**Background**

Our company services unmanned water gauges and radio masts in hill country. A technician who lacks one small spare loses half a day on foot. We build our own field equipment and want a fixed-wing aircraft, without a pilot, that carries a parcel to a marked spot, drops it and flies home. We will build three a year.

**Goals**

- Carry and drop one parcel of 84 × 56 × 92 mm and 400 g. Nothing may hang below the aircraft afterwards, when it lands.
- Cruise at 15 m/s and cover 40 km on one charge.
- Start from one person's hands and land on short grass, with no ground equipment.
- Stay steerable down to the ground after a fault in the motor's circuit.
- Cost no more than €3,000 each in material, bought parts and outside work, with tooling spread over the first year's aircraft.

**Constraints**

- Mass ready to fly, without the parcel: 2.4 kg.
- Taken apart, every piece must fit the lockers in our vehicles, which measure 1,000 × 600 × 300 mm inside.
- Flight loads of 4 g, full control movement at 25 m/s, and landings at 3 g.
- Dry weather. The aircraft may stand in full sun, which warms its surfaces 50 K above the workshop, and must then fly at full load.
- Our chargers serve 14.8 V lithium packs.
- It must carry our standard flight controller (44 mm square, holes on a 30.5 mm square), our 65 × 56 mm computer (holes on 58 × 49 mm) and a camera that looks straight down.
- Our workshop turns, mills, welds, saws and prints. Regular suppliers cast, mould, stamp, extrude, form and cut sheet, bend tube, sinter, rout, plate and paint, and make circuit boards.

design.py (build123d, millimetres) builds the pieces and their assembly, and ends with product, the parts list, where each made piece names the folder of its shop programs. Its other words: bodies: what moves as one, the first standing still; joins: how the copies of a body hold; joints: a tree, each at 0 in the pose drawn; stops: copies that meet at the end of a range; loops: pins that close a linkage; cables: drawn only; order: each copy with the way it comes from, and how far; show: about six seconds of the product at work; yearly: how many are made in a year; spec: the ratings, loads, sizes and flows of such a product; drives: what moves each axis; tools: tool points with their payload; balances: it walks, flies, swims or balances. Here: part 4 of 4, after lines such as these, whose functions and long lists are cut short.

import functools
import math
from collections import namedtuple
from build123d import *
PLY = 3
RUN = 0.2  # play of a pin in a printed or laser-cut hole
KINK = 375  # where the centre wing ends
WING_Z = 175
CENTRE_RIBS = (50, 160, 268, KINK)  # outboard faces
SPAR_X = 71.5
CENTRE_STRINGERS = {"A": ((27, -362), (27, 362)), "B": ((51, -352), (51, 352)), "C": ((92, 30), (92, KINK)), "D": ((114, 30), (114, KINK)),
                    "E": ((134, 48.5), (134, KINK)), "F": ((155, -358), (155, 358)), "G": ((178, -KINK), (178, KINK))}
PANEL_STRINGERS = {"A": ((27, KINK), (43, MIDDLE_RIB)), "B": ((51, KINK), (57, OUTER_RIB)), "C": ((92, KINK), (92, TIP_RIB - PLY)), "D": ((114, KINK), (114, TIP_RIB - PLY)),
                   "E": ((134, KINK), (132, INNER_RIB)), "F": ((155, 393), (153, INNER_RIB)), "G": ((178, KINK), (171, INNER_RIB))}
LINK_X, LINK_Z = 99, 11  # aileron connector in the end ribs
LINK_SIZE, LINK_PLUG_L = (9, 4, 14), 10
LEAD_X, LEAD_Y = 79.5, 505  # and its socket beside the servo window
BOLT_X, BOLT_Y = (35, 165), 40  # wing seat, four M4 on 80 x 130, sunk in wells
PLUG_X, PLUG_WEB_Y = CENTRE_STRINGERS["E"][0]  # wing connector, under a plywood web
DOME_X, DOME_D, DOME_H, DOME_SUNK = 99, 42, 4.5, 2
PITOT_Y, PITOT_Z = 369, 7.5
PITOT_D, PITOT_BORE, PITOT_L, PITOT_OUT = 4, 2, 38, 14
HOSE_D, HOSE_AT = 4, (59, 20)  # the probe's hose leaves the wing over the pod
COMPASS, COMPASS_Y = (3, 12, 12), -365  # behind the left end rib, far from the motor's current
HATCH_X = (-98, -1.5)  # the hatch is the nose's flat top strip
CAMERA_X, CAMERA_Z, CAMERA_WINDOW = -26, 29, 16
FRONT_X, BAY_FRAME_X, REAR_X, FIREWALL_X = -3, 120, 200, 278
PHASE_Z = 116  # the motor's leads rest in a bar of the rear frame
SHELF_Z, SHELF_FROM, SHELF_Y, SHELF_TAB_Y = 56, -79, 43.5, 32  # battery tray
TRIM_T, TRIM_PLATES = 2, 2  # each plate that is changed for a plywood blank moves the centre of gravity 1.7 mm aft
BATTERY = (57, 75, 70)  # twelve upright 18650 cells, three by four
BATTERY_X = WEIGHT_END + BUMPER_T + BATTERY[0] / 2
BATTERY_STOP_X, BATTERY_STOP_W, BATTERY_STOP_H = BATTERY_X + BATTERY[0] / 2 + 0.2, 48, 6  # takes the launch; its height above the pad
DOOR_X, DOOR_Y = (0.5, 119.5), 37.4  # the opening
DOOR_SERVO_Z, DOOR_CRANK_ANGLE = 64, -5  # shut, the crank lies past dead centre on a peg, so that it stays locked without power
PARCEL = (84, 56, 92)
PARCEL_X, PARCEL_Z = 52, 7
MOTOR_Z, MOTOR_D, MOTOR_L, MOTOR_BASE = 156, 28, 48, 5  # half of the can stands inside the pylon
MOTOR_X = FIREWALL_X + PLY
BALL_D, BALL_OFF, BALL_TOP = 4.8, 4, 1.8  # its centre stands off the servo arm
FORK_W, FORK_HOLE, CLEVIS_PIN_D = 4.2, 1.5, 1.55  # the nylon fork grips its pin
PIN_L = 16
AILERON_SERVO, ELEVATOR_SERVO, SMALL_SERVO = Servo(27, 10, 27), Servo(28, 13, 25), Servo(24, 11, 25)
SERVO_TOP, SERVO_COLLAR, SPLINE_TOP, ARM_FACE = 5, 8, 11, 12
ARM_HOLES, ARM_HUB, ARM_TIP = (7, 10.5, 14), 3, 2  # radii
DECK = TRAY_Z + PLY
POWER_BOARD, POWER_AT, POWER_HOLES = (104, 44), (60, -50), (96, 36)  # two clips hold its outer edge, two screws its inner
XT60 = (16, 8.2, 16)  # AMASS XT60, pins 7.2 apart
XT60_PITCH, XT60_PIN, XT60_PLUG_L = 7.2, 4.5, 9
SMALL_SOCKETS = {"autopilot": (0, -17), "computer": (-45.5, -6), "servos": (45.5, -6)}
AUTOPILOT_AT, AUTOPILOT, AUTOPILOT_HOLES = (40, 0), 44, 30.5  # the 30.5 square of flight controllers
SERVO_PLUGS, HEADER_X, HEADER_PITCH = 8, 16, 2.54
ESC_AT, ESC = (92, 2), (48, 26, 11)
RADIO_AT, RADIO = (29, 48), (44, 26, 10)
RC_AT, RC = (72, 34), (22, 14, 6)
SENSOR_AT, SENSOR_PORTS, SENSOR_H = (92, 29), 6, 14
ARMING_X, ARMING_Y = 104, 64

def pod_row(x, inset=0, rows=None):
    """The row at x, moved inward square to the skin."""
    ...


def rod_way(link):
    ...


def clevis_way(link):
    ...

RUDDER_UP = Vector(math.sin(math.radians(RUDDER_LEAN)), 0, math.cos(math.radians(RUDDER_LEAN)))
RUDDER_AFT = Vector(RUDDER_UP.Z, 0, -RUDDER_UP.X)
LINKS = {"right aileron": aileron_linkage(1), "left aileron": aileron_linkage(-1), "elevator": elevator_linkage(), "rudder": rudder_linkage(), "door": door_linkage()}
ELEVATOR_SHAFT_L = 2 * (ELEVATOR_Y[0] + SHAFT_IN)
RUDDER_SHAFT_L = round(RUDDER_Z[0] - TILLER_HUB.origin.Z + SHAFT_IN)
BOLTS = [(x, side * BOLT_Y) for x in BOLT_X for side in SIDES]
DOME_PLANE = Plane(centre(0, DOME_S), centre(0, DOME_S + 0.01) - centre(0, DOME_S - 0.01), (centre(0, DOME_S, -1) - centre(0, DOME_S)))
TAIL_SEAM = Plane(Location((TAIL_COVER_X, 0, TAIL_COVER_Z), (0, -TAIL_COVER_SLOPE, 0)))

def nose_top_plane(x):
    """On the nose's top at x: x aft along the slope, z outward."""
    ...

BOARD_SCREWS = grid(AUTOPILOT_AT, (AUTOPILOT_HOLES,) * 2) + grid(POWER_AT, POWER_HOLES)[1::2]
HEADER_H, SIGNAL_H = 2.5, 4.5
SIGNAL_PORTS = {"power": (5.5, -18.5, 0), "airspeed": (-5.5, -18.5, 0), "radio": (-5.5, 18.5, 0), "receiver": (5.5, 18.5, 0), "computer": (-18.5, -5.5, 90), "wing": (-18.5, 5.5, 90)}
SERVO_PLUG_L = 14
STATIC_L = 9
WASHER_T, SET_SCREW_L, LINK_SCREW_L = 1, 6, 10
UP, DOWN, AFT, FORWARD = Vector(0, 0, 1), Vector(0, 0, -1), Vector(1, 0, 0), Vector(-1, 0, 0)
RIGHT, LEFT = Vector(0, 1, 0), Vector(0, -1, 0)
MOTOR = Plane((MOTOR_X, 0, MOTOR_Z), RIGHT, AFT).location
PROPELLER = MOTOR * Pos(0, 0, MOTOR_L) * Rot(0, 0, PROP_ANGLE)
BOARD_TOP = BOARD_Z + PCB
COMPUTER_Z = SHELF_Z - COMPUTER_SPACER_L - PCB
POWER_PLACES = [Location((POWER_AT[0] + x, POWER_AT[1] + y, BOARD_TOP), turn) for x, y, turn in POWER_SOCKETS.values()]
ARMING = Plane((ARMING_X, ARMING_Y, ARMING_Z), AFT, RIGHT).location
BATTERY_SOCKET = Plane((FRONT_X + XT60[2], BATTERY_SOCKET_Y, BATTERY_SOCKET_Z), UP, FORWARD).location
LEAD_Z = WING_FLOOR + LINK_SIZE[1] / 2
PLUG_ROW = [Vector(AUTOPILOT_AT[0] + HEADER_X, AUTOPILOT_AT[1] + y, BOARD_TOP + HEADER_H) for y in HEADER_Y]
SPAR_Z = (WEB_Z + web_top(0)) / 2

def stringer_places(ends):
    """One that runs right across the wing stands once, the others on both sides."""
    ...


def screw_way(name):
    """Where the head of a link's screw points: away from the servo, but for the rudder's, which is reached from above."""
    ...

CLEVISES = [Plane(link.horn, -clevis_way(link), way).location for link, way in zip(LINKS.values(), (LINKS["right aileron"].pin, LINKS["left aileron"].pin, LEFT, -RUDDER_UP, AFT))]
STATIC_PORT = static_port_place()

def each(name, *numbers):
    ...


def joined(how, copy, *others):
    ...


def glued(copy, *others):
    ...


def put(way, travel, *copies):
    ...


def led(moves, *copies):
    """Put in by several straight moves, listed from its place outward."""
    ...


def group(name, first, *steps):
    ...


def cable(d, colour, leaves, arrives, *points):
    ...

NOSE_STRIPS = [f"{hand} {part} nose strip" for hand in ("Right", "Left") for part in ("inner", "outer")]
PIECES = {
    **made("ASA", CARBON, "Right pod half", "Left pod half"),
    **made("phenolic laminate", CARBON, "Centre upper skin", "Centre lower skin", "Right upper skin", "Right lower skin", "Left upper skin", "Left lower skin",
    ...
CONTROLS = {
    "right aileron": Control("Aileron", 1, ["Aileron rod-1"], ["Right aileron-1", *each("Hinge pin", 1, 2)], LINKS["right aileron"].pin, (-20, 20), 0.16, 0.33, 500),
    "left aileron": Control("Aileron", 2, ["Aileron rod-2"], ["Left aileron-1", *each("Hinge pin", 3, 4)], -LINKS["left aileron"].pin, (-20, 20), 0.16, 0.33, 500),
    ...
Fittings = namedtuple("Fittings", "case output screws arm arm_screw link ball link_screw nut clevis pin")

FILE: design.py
FITTINGS = {name: Fittings(f"{c.servo} servo case-{c.number}", f"{c.servo} servo output-{c.number}", each("Servo screw", 2 * k - 1, 2 * k),
                           *(f"{piece}-{k}" for piece in ("Servo arm", "Arm screw", "Ball link", "Link ball", "Link screw", "Link nut", "Clevis", "Clevis pin")))
            for k, (name, c) in enumerate(CONTROLS.items(), 1)}


def crank_turn(opening):
    """How far the door's crank turns from its stop to open the door by this angle."""
    link = LINKS["door"]
    pin = link.hinge + (link.horn - link.hinge).rotate(Axis.X, opening)
    reach, rod = pin - link.arm.origin + link.pin * BALL_OFF, (link.horn - link.ball).length
    corner = math.degrees(math.acos((reach.length**2 + ARM_HOLES[2] ** 2 - rod**2) / (2 * reach.length * ARM_HOLES[2])))
    return round(math.degrees(math.atan2(-reach.Y, reach.Z)) % 360 - corner - DOOR_CRANK_ANGLE, 1)


DOOR_OPEN = {"door crank": crank_turn(CONTROLS["door"].range[1])}


def hinge(name, on, at, axis, **more):
    return {"name": name, "type": "hinge", "on": on, "moves": name, "at": list(at), "axis": list(axis), **more}


BODIES = {"airframe": [], "propeller": ["Motor bell-1", "Propeller-1", "Propeller washer-1", "Propeller nut-1"], "parcel": ["Parcel-1"]}
JOINTS = [hinge("propeller", "airframe", MOTOR.position, FORWARD)]
DRIVES = [{"joint": "propeller", "by": ["Motor base-1", "Motor bell-1"], "rated": 0.25, "peak": 0.36, "speed": 66600}]
LOOPS, JOINS = [], []
for name, control in CONTROLS.items():
    link, fit = LINKS[name], FITTINGS[name]
    driven = "door crank" if name == "door" else name
    ranges = {driven: {"range": [0, DOOR_OPEN[driven]] if name == "door" else list(control.range)}}
    BODIES |= {name: control.moves, f"{name} crank": [fit.output, fit.arm, fit.arm_screw, fit.ball, fit.link_screw, fit.nut], f"{name} rod": [*control.rod, fit.link, fit.clevis, fit.pin]}
    JOINTS += [hinge(name, "airframe", link.hinge, control.axis, **ranges.get(name, {})), hinge(f"{name} crank", "airframe", link.arm.origin, link.pin, **ranges.get(f"{name} crank", {})),
               hinge(f"{name} rod", f"{name} crank", link.ball, link.pin)]
    LOOPS.append({"between": [f"{name} rod", name], "at": list(link.horn), "axis": list(link.pin)})
    DRIVES.append({"joint": driven, "by": [fit.case, fit.output], "rated": control.rated, "peak": control.peak, "speed": control.speed})
    JOINS += [[fit.clevis, fit.pin, "press"], *glued(*control.rod)]
JOINTS.append({"name": "drop", "type": "slide", "on": "airframe", "moves": "parcel", "at": [PARCEL_X, 0, PARCEL_Z], "axis": list(DOWN), "range": [0, 180],
               "after": {"door": CONTROLS["door"].range[1]}, "comes_out": True, "lifted": True, "holds_by": ["Door-1", "Parcel-1"]})

# ---------------------------------------------------------------- joins
CENTRE_RIB_COPIES = each("Centre rib", *range(1, 2 * len(CENTRE_RIBS) + 1))
POSTS = each("Front post", 1, 2) + each("Rear post", 1, 2)
POD_FRAMES = ["Front frame-1", "Bay frame-1", "Rear frame-1"]
CENTRE_STRINGER_COPIES = [f"Centre stringer {k}-{n}" for k, ends in CENTRE_STRINGERS.items() for n in range(1, len(stringer_places(ends)) + 1)]
CENTRE_STRIPS, TRIM_COPIES = each("Centre nose strip", 1, 2), each("Trim plate", *range(1, TRIM_PLATES + 1))
SERVO_PLUG_COPIES = each("Servo plug", *range(1, SERVO_PLUGS + 1))
FOUR = range(1, 5)
BOARD_POSTS, CLIPS = each("Board post", *range(1, len(BOARD_SCREWS) + 1)), each("Board clip", 1, 2)
HANDS = ((1, "Right", 1), (2, "Left", -1))  # copy number, name, side


def panel_ribs(n):
    return [f"{rib} rib-{n}" for rib in ("Root", "Inner", "Middle", "Outer", "Tip")]


def panel_stringers(n):
    return [f"Panel stringer {k}-{n}" for k in PANEL_STRINGERS]


def panel_strips(hand):
    return [f"{name}-1" for name in NOSE_STRIPS if name.startswith(hand)]


JOINS += [
    *glued("Centre lower skin-1", "Centre cap-1", *CENTRE_RIB_COPIES, *CENTRE_STRINGER_COPIES, *CENTRE_STRIPS, *POSTS, "Wing plug-1", "Antenna seat-1", "Centre upper skin-1"),
    *glued("Centre upper skin-1", "Centre cap-2", *CENTRE_RIB_COPIES, *CENTRE_STRINGER_COPIES, *CENTRE_STRIPS),
    *glued("Plug web-1", "Wing plug-1", *each("Centre rib", 1, 2), "Centre lower skin-1", "Centre upper skin-1"),
    *glued("Centre web-1", *each("Centre cap", 1, 2), *CENTRE_RIB_COPIES, "Compass-1"),
    *glued("Pitot holder-1", "Centre rib-7", "Pitot probe-1"),
    *glued("Antenna seat-1", "Navigation receiver-1"),
    *glued("Avionics tray-1", "Front frame-1", "Bay frame-1", "Cradle-1", *BOARD_POSTS, *CLIPS, "Socket holder-1"),
    *glued("Socket holder-1", "Power socket-5"),
    *glued("Avionics tray-1", "Speed controller-1", "Telemetry radio-1", "Control receiver-1", "Airspeed sensor-1"),  # on double-sided foam tape, which peels off
    *glued("Front frame-1", "Chin strip-1", *each("Magnet", 1, 2), "Hinge pin-5", "Door stop-1", "Power socket-4", *each("Wing hanger", 1, 2)),
    *glued("Bay frame-1", "Servo mount-1", "Door servo bracket-1", "Hinge pin-6", "Door stop-2"),
    *glued("Rear frame-1", "Servo mount-1", *each("Wing hanger", 3, 4)),
    *glued("Saddle-1", *POD_FRAMES, *each("Wing hanger", *FOUR)),
    *glued("Boom socket-1", "Rear frame-1", "Firewall-1", "Boom-1"),
    *glued("Pylon strip-1", "Firewall-1", "Rear frame-1"),
    *glued("Right pod half-1", "Left pod half-1", "Static port-1"),
    *glued("Battery tray-1", "Battery pad-1", "Battery stop-1"),
    *glued("Nose weight-1", "Battery bumper-1"),  # self-adhesive
    *joined("press", "Nose cup-1", *each("Weight insert", 1, 2)),  # melted in
    *glued("Hatch-1", *each("Magnet", 3, 4)),
    *glued("Fin frame-1", "Boom-1", "Right fin skin-1", "Left fin skin-1", "Tail pin-3", *each("Tail bush", 1, 2, 3), *each("Tailplane frame", 1, 2)),
    *glued("Tail spar-1", "Fin frame-1", *each("Tailplane frame", 1, 2)),
    *glued("Elevator shaft-1", *each("Elevator", 1, 2)),
    *glued("Rudder shaft-1", "Rudder-1"),
    *joined("solder", "Power board-1", *each("Power socket", 1, 2, 3)),
    *[[f"Wing hanger-{n}", f"Saddle nut-{n}", "glue"] for n in FOUR],
    ["Strap-1", "Battery-1", "tie"],  # drawn tight and closed by hook and loop
    # Plugs hold by their spring contacts and pull out by hand
    *joined("press", "Flight controller-1", *SERVO_PLUG_COPIES),
    *[[f"{kind} socket-{n}", f"{kind} plug-{n}", "press"] for kind in ("Power", "Panel") for n in FOUR],
    ["Power socket-5", "Arming plug-1", "press"],
    ["Wing socket-1", "Wing plug-1", "press"],
]
for n, hand, _ in HANDS:
    lower, upper, caps = f"{hand} lower skin-1", f"{hand} upper skin-1", each("Panel cap", 2 * n - 1, 2 * n)
    JOINS += [
        *glued(f"{hand} pod half-1", *POD_FRAMES, "Firewall-1", "Chin strip-1", "Servo mount-1", "Nose cup-1", "Hatch seat-1"),
        *glued(f"Centre rib-{n}", f"Front post-{n}", f"Rear post-{n}"),
        *glued(f"Sleeve-{n}", *each("Centre rib", n + 4, n + 6)),
        *glued(f"Centre rib-{n + 6}", f"Pin block-{n}", f"Panel socket-{n}"),
        *glued(lower, caps[0], *panel_ribs(n), *panel_stringers(n), *panel_strips(hand), f"Aileron web-{n}", *each("Servo rail", 2 * n - 1, 2 * n), f"Panel socket-{n + 2}", upper),
        *glued(upper, caps[1], *panel_ribs(n), *panel_stringers(n), *panel_strips(hand), f"Aileron web-{n}"),
        *glued(f"Panel web-{n}", *caps, *panel_ribs(n)),
        *glued(f"Root rib-{n}", f"Joiner-{n}", f"Pin block-{n + 2}", f"Panel plug-{n}"),
        *glued(f"Inner rib-{n}", f"Joiner-{n}"),
        *glued(f"Pin block-{n + 2}", f"Locating pin-{n}"),
        *glued(f"{hand} aileron-1", *each("Hinge pin", 2 * n - 1, 2 * n)),
        *glued(f"Tailplane frame-{n}", f"Tailplane skin A-{n}", f"Tailplane skin B-{3 - n}", f"Tail pin-{n}"),
        [f"Pin block-{n}", f"Insert-{n}", "press"],  # melted in
        [f"Magnet-{n}", f"Magnet-{n + 2}", "magnet"],
    ]


# ---------------------------------------------------------------- order of assembly
def servo_with_arm(name):
    fit, out = FITTINGS[name], LINKS[name].case.z_dir
    return group(f"{name} servo", [fit.case, fit.output], put(out, 10, fit.arm), put(out, 10, fit.arm_screw))


def short_rod(name):
    fit, way = FITTINGS[name], rod_way(LINKS[name])
    return group(f"{name} rod", [fit.link, fit.ball], put(way, 10, *CONTROLS[name].rod), put(way, 10, fit.clevis))


def tail_rod(name):
    link, (tube_copy, stud, end) = LINKS[name], CONTROLS[name].rod
    return group(f"{name} rod", [tube_copy], put(-rod_way(link), 20, stud), put(rod_way(link), 20, end), put(clevis_way(link), 10, FITTINGS[name].clevis))


def link_bolted(name, outward):
    """Screw and nut of a ball link; outward is the way from there into the open."""
    fit, way = FITTINGS[name], screw_way(name)
    return [led([way * (LINK_SCREW_L + 1), outward], fit.link_screw), led([way * -3.5, outward], fit.nut)]


def clevis_pinned(name, outward):
    return led([Plane(CLEVISES[list(LINKS).index(name)]).z_dir * (FORK_W + 0.5), outward], FITTINGS[name].pin)


def panel_steps(n, hand, side):
    name, inboard = f"{hand.lower()} aileron", LEFT * side
    link, fit = LINKS[name], FITTINGS[name]
    return [
        servo_with_arm(name),
        short_rod(name),
        group(f"{name} cover", [f"{hand} servo cover-1"], put(UP, 30, f"@{name} servo"), put(-link.pin, 30, *fit.screws)),
        group(f"{hand.lower()} panel", [f"{hand} lower skin-1"],
              put(UP, 30, f"Panel cap-{2 * n - 1}", *each("Servo rail", 2 * n - 1, 2 * n), f"Panel socket-{n + 2}"),
              put(UP, 30, f"Panel web-{n}", *panel_stringers(n)),
              *[put(UP, 30, strip) for strip in panel_strips(hand)],
              put(UP, 30, *panel_ribs(n)),
              put(UP, 30, f"Panel cap-{2 * n}", f"Aileron web-{n}", f"Pin block-{n + 2}"),
              put(inboard, 120, f"Joiner-{n}", f"Locating pin-{n}", f"Panel plug-{n}"),
              put(AFT, 70, f"{hand} aileron-1"),
              led([link.pin * -PIN_L, UP * 30], f"Hinge pin-{2 * n - 1}"),
              led([link.pin * PIN_L, UP * 30], f"Hinge pin-{2 * n}"),
              put(UP, 40, f"{hand} upper skin-1"),
              led([inboard * -6, UP * 3, AFT * 25, inboard * 10, DOWN * 20], f"Panel plug-{n + 2}"),
              put(DOWN, 30, f"@{name} cover"),
              put(DOWN, 20, *each("Cover screw", *range(4 * n - 3, 4 * n + 1))),
              put(DOWN, 20, f"@{name} rod"),
              *link_bolted(name, DOWN * 20),
              clevis_pinned(name, DOWN * 20)),
    ]


ELEVATOR, RUDDER, DOOR = FITTINGS["elevator"], FITTINGS["rudder"], FITTINGS["door"]
HATCH_FRONT = nose_top_plane(HATCH_X[0])
ORDER = [
    *[group(f"{hand.lower()} lock", [f"Pin block-{n}"], put(DOWN, 10, f"Insert-{n}")) for n, hand, _ in HANDS],
    group("centre wing", ["Centre lower skin-1"],
          put(UP, 30, "Centre cap-1", "Wing plug-1"),
          put(UP, 30, "Centre web-1", *CENTRE_STRINGER_COPIES),
          *[put(UP, 30, copy) for copy in ("Plug web-1", *CENTRE_STRIPS)],
          put(UP, 30, *CENTRE_RIB_COPIES),
          put(UP, 30, "Centre cap-2", *POSTS, "@right lock", "@left lock", "Antenna seat-1", "Pitot holder-1"),
          led([FORWARD * 5, UP * 30], "Compass-1"),
          put(DOME_PLANE.z_dir, 20, "Navigation receiver-1"),
          *[put(RIGHT * side, 120, f"Sleeve-{n}", f"Panel socket-{n}") for n, _, side in HANDS],
          put(FORWARD, 40, "Pitot probe-1"),  # its hose goes on while the wing is open
          put(UP, 40, "Centre upper skin-1"),
          put(DOME_PLANE.z_dir, 20, "Antenna dome-1"),
          put(DOME_PLANE.z_dir, 20, *each("Dome screw", 1, 2, 3)),
          put(DOWN, 20, "Wing socket-1")),  # on the pod's slack leads; plugged by hand, like the hose, before the wing is lowered
    *[step for hand in HANDS for step in panel_steps(*hand)],

    tail_rod("elevator"),
    tail_rod("rudder"),
    group("tail", ["Fin frame-1"],
          *[put(RIGHT * side, 10, f"Tail bush-{n}") for n, _, side in HANDS],
          put(-RUDDER_UP, 20, "Tail bush-3"),
          *[put(rod_way(LINKS[name]), 720, f"@{name} rod") for name in ("elevator", "rudder")],
          led([AFT * 6.5, DOWN * 25], "Elevator horn-1"),
          put(RIGHT, ELEVATOR_SHAFT_L, "Elevator shaft-1"),
          put(DOWN, 25, "Horn screw-1"),
          clevis_pinned("elevator", DOWN * 20),
          put(AFT, 80, "Rudder-1"),
          led([RUDDER_AFT * 7, DOWN * 25], "Tiller-1"),
          put(-RUDDER_UP, RUDDER_SHAFT_L + 10, "Rudder shaft-1"),
          led([RUDDER_AFT * 5, DOWN * 20], "Horn screw-2"),
          clevis_pinned("rudder", DOWN * 20),
          put(RIGHT, 280, "Tail spar-1"),
          *[put(RIGHT * side, 200, f"Tailplane frame-{n}", f"Elevator-{n}") for n, _, side in HANDS],
          *[led([RIGHT * side * (PIN_L + 1), UP * 20], f"Tail pin-{n}") for n, _, side in HANDS],
          led([RUDDER_UP * (PIN_L + 1), RIGHT * 20], "Tail pin-3"),
          *[put(RIGHT * side, 20, f"{hand} fin skin-1") for _, hand, side in HANDS],
          put(UP, 20, "Tailplane skin A-1", "Tailplane skin B-1"),
          put(DOWN, 20, "Tailplane skin A-2"),
          led([DOWN * 1.5, RIGHT * 6, DOWN * 20], "Tailplane skin B-2"),
          led([TAIL_SEAM.x_dir * 3.2, DOWN * 20], "Tail cover-1"),
          put(-TAIL_SEAM.z_dir, 20, "Tail screw-1"),
          put(FORWARD, 580, "Boom-1")),

    group("power board", ["Power board-1"], put(UP, 20, *each("Power socket", 1, 2, 3))),
    group("front frame", ["Front frame-1"], put(FORWARD, 10, *each("Magnet", 1, 2)), put(FORWARD, 20, "Power socket-4"), put(AFT, 10, "Door stop-1")),
    servo_with_arm("door"),
    short_rod("door"),
    group("door drive", ["@door servo"], put(FORWARD, 20, "@door rod"), *link_bolted("door", UP * 20)),
    group("bay frame", ["Bay frame-1"], put(FORWARD, 10, "Door stop-2"), put(AFT, 20, "Door servo bracket-1"), put(FORWARD, 30, "@door drive"), put(FORWARD, 20, *DOOR.screws)),
    servo_with_arm("elevator"),
    group("servo mount", ["Servo mount-1"], put(UP, 30, "@elevator servo"), put(RIGHT, 40, *ELEVATOR.screws)),
    servo_with_arm("rudder"),
    group("motor", ["Firewall-1"], put(AFT, 20, "Motor base-1", "Motor windings-1", "Motor bell-1"), put(FORWARD, 20, *each("Motor screw", *FOUR))),
    group("nose weight", ["Nose cup-1"], put(AFT, 20, *each("Weight insert", 1, 2)), *[put(AFT, 20, copy) for copy in (*TRIM_COPIES, "Nose weight-1")],
          put(AFT, 40, *each("Weight screw", 1, 2)), put(AFT, 10, "Battery bumper-1")),
    group("right side", ["Right pod half-1"], put(STATIC_PORT.z_dir, 20, "Static port-1")),
    *[group(f"hanger {n}", [f"Wing hanger-{n}"], put(DOWN, 10, f"Saddle nut-{n}")) for n in FOUR],
    group("battery tray", ["Battery tray-1"], put(UP, 20, "Battery pad-1", "Battery stop-1"), put(UP, 20, *each("Computer screw", *FOUR)), put(DOWN, 20, *each("Computer spacer", *FOUR)),
          put(DOWN, 20, "Computer-1"), put(DOWN, 20, *each("Computer nut", *FOUR))),
    group("arming socket", ["Socket holder-1"], put(DOWN, 10, "Power socket-5")),
    group("hatch", ["Hatch-1"], put(AFT, 10, *each("Magnet", 3, 4))),

    {"put": ["Avionics tray-1"]},
    put(UP, 20, *BOARD_POSTS, *CLIPS, "Speed controller-1", "Telemetry radio-1", "Control receiver-1", "Airspeed sensor-1"),
    put(UP, 20, "@arming socket"),
    put(DOWN, 20, "Cradle-1"),
    put(FORWARD, 20, "@front frame"),
    put(AFT, 30, "@bay frame"),
    put(DOWN, 100, "Parcel-1"),  # in use it goes in last, through the open door
    put(DOWN, 40, "Door-1"),
    put(FORWARD, 20, "Hinge pin-5"),
    put(AFT, 40, "Hinge pin-6"),
    clevis_pinned("door", LEFT * 110),
    put(AFT, 30, "@servo mount"),
    put(AFT, 20, "Rear frame-1"),
    put(AFT, 20, "Boom socket-1"),
    put(AFT, 30, "@motor"),
    put(AFT, 170, "@tail"),
    *[led([rod_way(LINKS[name]) * -7, RIGHT * 2, UP * 25, RIGHT * 90], FITTINGS[name].link, FITTINGS[name].ball) for name in ("elevator", "rudder")],
    led([RIGHT * 90], ELEVATOR.link_screw),
    led([LEFT * 3.5, FORWARD * 16, UP * 30, LEFT * 90], ELEVATOR.nut),
    led([RUDDER_UP * 40, RIGHT * 90], "@rudder servo"),
    led([RUDDER_UP * 40, RIGHT * 90], *RUDDER.screws),
    led([RUDDER_UP * 160], RUDDER.link_screw),
    led([RUDDER_UP * -3.5, RIGHT * 90], RUDDER.nut),
    put(UP, 20, "Pylon strip-1"),
    put(UP, 20, "Saddle-1"),
    *[led([(AFT if x == BOLT_X[0] else FORWARD) * (PLY + 1), RIGHT * 1.5 * y], f"@hanger {n}") for n, (x, y) in enumerate(BOLTS, 1)],
    put(DOWN, 60, "Chin strip-1"),
    put(RIGHT, 100, "@right side"),
    put(LEFT, 100, "@nose weight"),
    put(LEFT, 140, "Hatch seat-1"),
    put(LEFT, 100, "Left pod half-1"),
    # The pod is closed. What follows goes in through hatch, saddle and driver holes, and boards and battery are changed the same way.
    led([RIGHT * 4, UP * 22, RIGHT * 46, UP * 70], "@power board"),
    put(UP, 90, "Flight controller-1"),
    put(UP, 90, *each("Board screw", *range(1, len(BOARD_SCREWS) + 1))),
    led([UP * 10, AFT * 10, RIGHT * 25, UP * 50], "Power plug-1"),
    *[led([UP * 10, RIGHT * 20, UP * 50], plug) for plug in each("Power plug", 2, 3)],
    *[put(UP, 90, plug) for plug in SERVO_PLUG_COPIES],
    put(UP, 170, "Camera-1"),
    put(UP, 170, *each("Camera screw", *FOUR)),
    led([FORWARD * (PLY + 0.2), UP * 150], "@battery tray"),
    put(UP, 140, *each("Tray screw", 1, 2)),
    put(UP, 30, "@centre wing"),
    put(UP, 40, *each("Wing bolt", *FOUR)),
    *[put(RIGHT * side, 120, f"@{hand.lower()} panel") for _, hand, side in HANDS],
    put(DOWN, 20, *each("Set screw", 1, 2)),
    led([UP * (BATTERY_STOP_H + RUN), AFT * 12, UP * 150], "Battery-1"),
    {"put": ["Strap-1"], "in_place": "threaded"},
    led([FORWARD * 9, UP * 14, LEFT * 25, UP * 50], "Power plug-4"),
    {**put(HATCH_FRONT.x_dir + UP, 100, "@hatch"), "turn": {"at": list(HATCH_FRONT.origin), "axis": list(LEFT), "angle": 20}},
    put(AFT, 30, "Propeller-1"),
    put(AFT, 30, "Propeller washer-1"),
    put(AFT, 30, "Propeller nut-1"),
    put(RIGHT, 30, "Arming plug-1"),
]

# ---------------------------------------------------------------- wiring
POLES = (("red", XT60_PITCH / 2), ("black", -XT60_PITCH / 2))
POWER_WIRE, RAIL_CORE, CORE, DATA_CABLE = 4.3, 1.6, 1, 1.8  # 12 AWG and 22 AWG in silicone, a single core of 26 AWG, a jacketed data cable
PHASES = (("red", -4.6), ("yellow", 0), ("black", 4.6))
SUPPLY_CORES, SERVO_CORES = ("red", "black"), ("orange", "red", "brown")
BATTERY_PLUG, LOOP_PLUG, MOTOR_PLUG = (place.position + UP * (XT60[2] + XT60_PLUG_L) for place in POWER_PLACES)
BOARD_PORT = {name: Vector(POWER_AT[0] + x, POWER_AT[1] + y, BOARD_TOP) for name, (x, y) in SMALL_SOCKETS.items()}
AUTOPILOT_PORT = {name: Vector(AUTOPILOT_AT[0] + x, AUTOPILOT_AT[1] + y, BOARD_TOP + SIGNAL_H) for name, (x, y, _) in SIGNAL_PORTS.items()}
HEADER = [at + UP * SERVO_PLUG_L for at in PLUG_ROW]
ESC_TOP, SOCKET_FOOT, SENSOR_TOP = DECK + ESC[2] - 3, WING_Z - 12, Vector(*SENSOR_AT, DECK + SENSOR_H)
BAY_X_MID, FRONT_X_MID, REAR_X_MID = (x + PLY / 2 for x in (BAY_FRAME_X, FRONT_X, REAR_X))


def data_cable(leaves, arrives, *points):
    return cable(DATA_CABLE, "grey", leaves, arrives, *points)


def cores(colours, *route, pitch=Vector(), d=CORE):
    """Single cores that lie together along one route; pitch: from pin to pin where they start."""
    count, across, stations = len(colours), -pitch if pitch.length else Vector(1, 2, 3), []
    for _, at, way in cable(d, "black", *route)["through"]:
        across = (across - Vector(way) * across.dot(Vector(way))).normalized()
        stations.append(Plane(Vector(at), across, Vector(way)))
    bundle = []
    for k, colour in enumerate(colours):
        place = Vector(d / 2 / math.sin(math.pi / count), 0).rotate(Axis.Z, 360 * k / count)
        points = [station.from_local_coords(place) for station in stations]
        if pitch.length:
            points[0] = stations[0].origin + pitch * (k - (count - 1) / 2)
        bundle.append(cable(d, colour, *route[:2], *points))
    return bundle


def in_wing(*points, side=1):
    return [(x, side * y, WING_Z + z) for x, y, z in points]


def on_servo(name, x, z):
    return LINKS[name].case.from_local_coords((x, 0, z))


def to_header(k, y):
    """From the bay frame's upper window to a servo header."""
    return (BAY_X_MID, y, 128), (80, (y + HEADER[k].Y) / 2, 140), HEADER[k] + Vector(6, 0, 11), HEADER[k]

def wing_slack(y):
    """From the wing's socket to the bay frame's upper window, in a loop that lets the wing be lifted for plugging."""
    return (PLUG_X, y, SOCKET_FOOT), (PLUG_X + 15, y, 146), (PLUG_X + 6, y, 133), (BAY_X_MID, y, 147)


def to_computer(y):
    """From the front frame's upper window, down beside the battery, to the computer's header."""
    return (FRONT_X_MID, y, 126), (-20, y - 5, 108), (-22, y - 9, SHELF_Z), (-19, y + 6, 37), (-12, y + 22, 34), (-9.5, y + 28, COMPUTER_Z - 8)


CABLES = [
    *[cable(POWER_WIRE, colour, AFT + RIGHT, AFT, (BATTERY_X - 12, BATTERY[1] / 2, 120 + z), (-44, 52, 126 + z), BATTERY_SOCKET.position + Vector(-XT60[2] - XT60_PLUG_L, 0, z)) for colour, z in POLES],
    *[cable(POWER_WIRE, colour, AFT, DOWN, BATTERY_SOCKET.position + UP * k, (34, 44, 141 + k), (34, 0, 153 + k), (26, k - 29, 152 + k), BATTERY_PLUG + RIGHT * k) for colour, k in POLES],
    *[cable(POWER_WIRE, "red", UP, RIGHT, LOOP_PLUG + AFT * x, (88 + x, -14, 158), (ARMING_X + x, 20, 140), (ARMING_X + x, 46, 116), ARMING.position + AFT * x) for _, x in POLES],
    *[cable(POWER_WIRE, colour, UP, DOWN, MOTOR_PLUG + RIGHT * y, (90, y - 27, 150), (78, y - 7, 136), (73, ESC_AT[1] + y, ESC_TOP)) for colour, y in POLES],
    *[cable(POWER_WIRE, colour, AFT + UP / 2, UP, (ESC_AT[0] + ESC[0] / 2, y, DECK + 5), (BAY_X_MID + 8, y, 113), (REAR_X_MID, y, PHASE_Z), (FIREWALL_X - 12, y, 114),
            (MOTOR_X + 1, y, 126), (MOTOR_X + MOTOR_BASE / 2, y, MOTOR_Z - math.sqrt((MOTOR_D / 2 - 0.5) ** 2 - y ** 2))) for colour, y in PHASES],
    *cores(("red", "white", "yellow", "black"), UP, DOWN, BOARD_PORT["autopilot"], (56, -56, 128), (48, -30, 129), AUTOPILOT_PORT["power"], pitch=AFT * 2),  # JST PH
    *cores(SUPPLY_CORES, UP, UP, BOARD_PORT["computer"], (10, -54, 124), *to_computer(-51), pitch=RIGHT * 2.5),  # JST XH
    *cores(SUPPLY_CORES, UP, DOWN, BOARD_PORT["servos"] + LEFT * 2.5, (98, -62, 128), (70, -52, 138), (58, -22, 139), HEADER[0], pitch=RIGHT * 2.5, d=RAIL_CORE),
    *cores(SUPPLY_CORES, UP, DOWN, BOARD_PORT["servos"] + RIGHT * 2.5, (98, -55, 132), (70, -48, 143), (50, -20, 146), (48, 6, 143), HEADER[-1], pitch=RIGHT * 2.5, d=RAIL_CORE),
    *cores(("white", "black"), UP, DOWN, (71, 12, ESC_TOP), (69, 6, 131), HEADER[1] + Vector(6, 3, 11), HEADER[1]),
    *cores(SERVO_CORES, LEFT, DOWN, on_servo("elevator", 0, SERVO_COLLAR - ELEVATOR_SERVO.height), (146, -46, 41), (144, -30, 108), *to_header(2, -14)),
    *cores(SERVO_CORES, UP, DOWN, on_servo("rudder", 0, SERVO_COLLAR - SMALL_SERVO.height), (160, 14, 108), *to_header(3, 10)),
    *cores(SERVO_CORES, AFT, DOWN, on_servo("door", 0, SERVO_COLLAR - SMALL_SERVO.height), (148, 13, 76), (142, 16, 114), *to_header(4, 15)),
    data_cable(DOWN, DOWN, *wing_slack(-5), (80, -2, 152), (50, 0, 151), (26, 4, 134), AUTOPILOT_PORT["wing"]),
    data_cable(UP, DOWN, AUTOPILOT_PORT["radio"], (32, 29, 125), (30, 40, DECK + RADIO[2])),
    data_cable(UP, DOWN, AUTOPILOT_PORT["receiver"], (57, 26, 126), (68, 33, DECK + RC[2])),
    data_cable(UP, UP, AUTOPILOT_PORT["computer"], (13, -22, 128), *to_computer(-47)),
    cable(0.5, "white", FORWARD, UP, (CAMERA_X - 9.5, 0, CAMERA_Z + 2.3), (-46, 6, 34), (-52, 12.7, COMPUTER_Z - 5.5)),
    data_cable(DOWN, AFT, *in_wing((DOME_X - 0.5, 14, 17), (101, 15, 10), (112, 12, 4), (PLUG_X - 8, 8, 3))),
    data_cable(RIGHT, AFT, *in_wing((SPAR_X - 3.5, COMPASS_Y + COMPASS[1] / 2, SPAR_Z), (60, -330, 13), (59, -266, 13), (59, -158, 13), (59, -50, 13), (SPAR_X, -21, SPAR_Z), (88, -10, 7), (112, -8, 4), (PLUG_X - 8, -8, 3))),
    data_cable(FORWARD, DOWN, (SENSOR_AT[0] - 8, SENSOR_AT[1] - 8, DECK + 1), (72, 21, 110), (60, 18, 124), (42, 10, 133), (35, -10, 129), AUTOPILOT_PORT["airspeed"]),
    cable(HOSE_D, "white", AFT, DOWN, *in_wing((PITOT_L - PITOT_OUT, PITOT_Y, PITOT_Z), (47, 368, 10), (HOSE_AT[0], 350, 13), (HOSE_AT[0], 266, 13), (HOSE_AT[0], 158, 13), (HOSE_AT[0], 48, 13),
                                               (HOSE_AT[0], 30, 12), (*HOSE_AT, 0)), (53, 28, 157), (55, 50, 153), (75, 60, 152), (98, 57, 152), (106, 39, 149), (96, 27, 136),
          SENSOR_TOP + LEFT * SENSOR_PORTS / 2),
    cable(HOSE_D, "white", STATIC_PORT.z_dir, DOWN, STATIC_PORT.origin + STATIC_PORT.z_dir * STATIC_L, (76, 54, 132), (89, 38, 133), SENSOR_TOP + RIGHT * SENSOR_PORTS / 2),
]
for n, hand, side in HANDS:  # from the header to the wing connector, through the centre wing, and on to the aileron's servo
    header, y, tipward = HEADER[4 + n], 1 + 4 * n, RIGHT * side
    CABLES += [
        *cores(SERVO_CORES, DOWN, DOWN, *wing_slack(y), (80, y, 146), header + Vector(6, 0, 13), header),
        *cores(SERVO_CORES, FORWARD, tipward, *in_wing((PLUG_X - 8, 13, 3), (112, 24, 6), (LINK_X + 1, 36, 10), (LINK_X, 50, LINK_Z), (LINK_X, 266, LINK_Z), (LINK_X, KINK - LINK_SIZE[2], LINK_Z), side=side)),
        *cores(SERVO_CORES, tipward, tipward, *in_wing((LINK_X, KINK + LINK_PLUG_L, LINK_Z), (102, 455, 11), (100, 477, 11), (93, 487, 10), (83, 494, 7), (LEAD_X, LEAD_Y, LEAD_Z), side=side)),
        *cores(SERVO_CORES, tipward, AFT, *in_wing((LEAD_X, LEAD_Y + LINK_SIZE[2] + LINK_PLUG_L, LEAD_Z), (77, 554, 5), (83, 560, 7), (89, 554, 7), (86, 533, 7), side=side), on_servo(f"{hand.lower()} aileron", 5.5, -15)),
    ]

product = {
    "name": "Fixed-wing payload delivery aircraft",
    "yearly": 3,
    "pieces": PIECES,
    "bodies": BODIES,
    "joins": JOINS,
    "joints": JOINTS,
    "loops": LOOPS,
    "stops": [{"joint": "door crank", "at": 0, "between": [DOOR.arm, "Door servo bracket-1"]}],
    "drives": DRIVES,
    "tools": [{"on": "Cradle-1", "at": [PARCEL_X, 0, PARCEL_Z + PARCEL[2] / 2], "payload_kg": 0.4}],
    "balances": True,
    # Battery rail, 14.8 V, 30 A at most: battery, XT60 in the front frame, 40 A fuse and shunt on the power board, arming plug, XT60, speed controller (45 A), three phases to the motor.
    #   Pulling the arming plug cuts the motor. The speed controller brakes it for landing; its signal lead goes to header 2 of the flight controller.
    # Each converter has its own fuse (avionics 3 A, servos 5 A), fed straight from the battery, ahead of the motor's fuse: the aircraft glides under control if that blows.
    #   A short blows the 40 A fuse in 0.3 s, long before the battery's protection opens. An electrolytic capacitor behind that fuse damps the leads' ringing when the battery is plugged in.
    # Servo rail, 6 V, 5 A (all five servos stalled draw 4.7 A): converter on the power board, by two pairs of 22 AWG to headers 1 and 8; elevator, rudder and door servos on headers 3 to 5,
    #   ailerons on 6 and 7 through the wing and panel connectors. Each servo holds its own driver and potentiometer.
    # Avionics rail, 5 V, 3 A: converter on the power board to the flight controller (with the current and voltage signals) and to the computer.
    #   The flight controller feeds radio, control receiver, airspeed sensor and, through the wing connector, navigation receiver and compass; the computer feeds the camera.
    "cables": CABLES,
    "order": ORDER,
    "show": [
        {"move": {"propeller": 720, "elevator": -20, "right aileron": 20, "left aileron": -20, "rudder": 25}, "seconds": 1.2, "steady": True},
        {"move": {"propeller": 2160, "elevator": 20, "right aileron": -20, "left aileron": 20, "rudder": -25}, "seconds": 1.6, "steady": True},
        {"move": {"propeller": 2880, "elevator": 0, "right aileron": 0, "left aileron": 0, "rudder": 0}, "seconds": 0.8, "steady": True},
        {"move": {"propeller": 3600, **DOOR_OPEN}, "seconds": 0.8, "steady": True},
        {"move": {"propeller": 4320, "drop": 180}, "seconds": 0.8, "steady": True},
        {"move": {"propeller": 5040, "door crank": 0}, "seconds": 0.8, "steady": True},
    ],
    # Loads: the parcel at 4 g, a belly landing at 3 g with the parcel aboard, the thrust of a full battery, and the air's hinge moments at 25 m/s and full throw.
    "spec": {"grams": 2400, "volts": 14.8, "loads": [
        {"on": "Door-1", "newtons": 16, "way": list(DOWN), "at": [PARCEL_X, 0, PARCEL_Z]},
        {"on": "Door-1", "newtons": 95, "way": list(UP), "at": [sum(DOOR_X) / 2, 0, pod_row(sum(DOOR_X) / 2)[1]]},
        {"on": "Propeller-1", "newtons": 16, "way": list(FORWARD), "at": list(PROPELLER.position)},
        *({"joint": name, "newton_metres": moment} for name, moment in {"right aileron": 0.06, "left aileron": 0.06, "elevator": 0.04, "rudder": 0.03}.items())]},
}
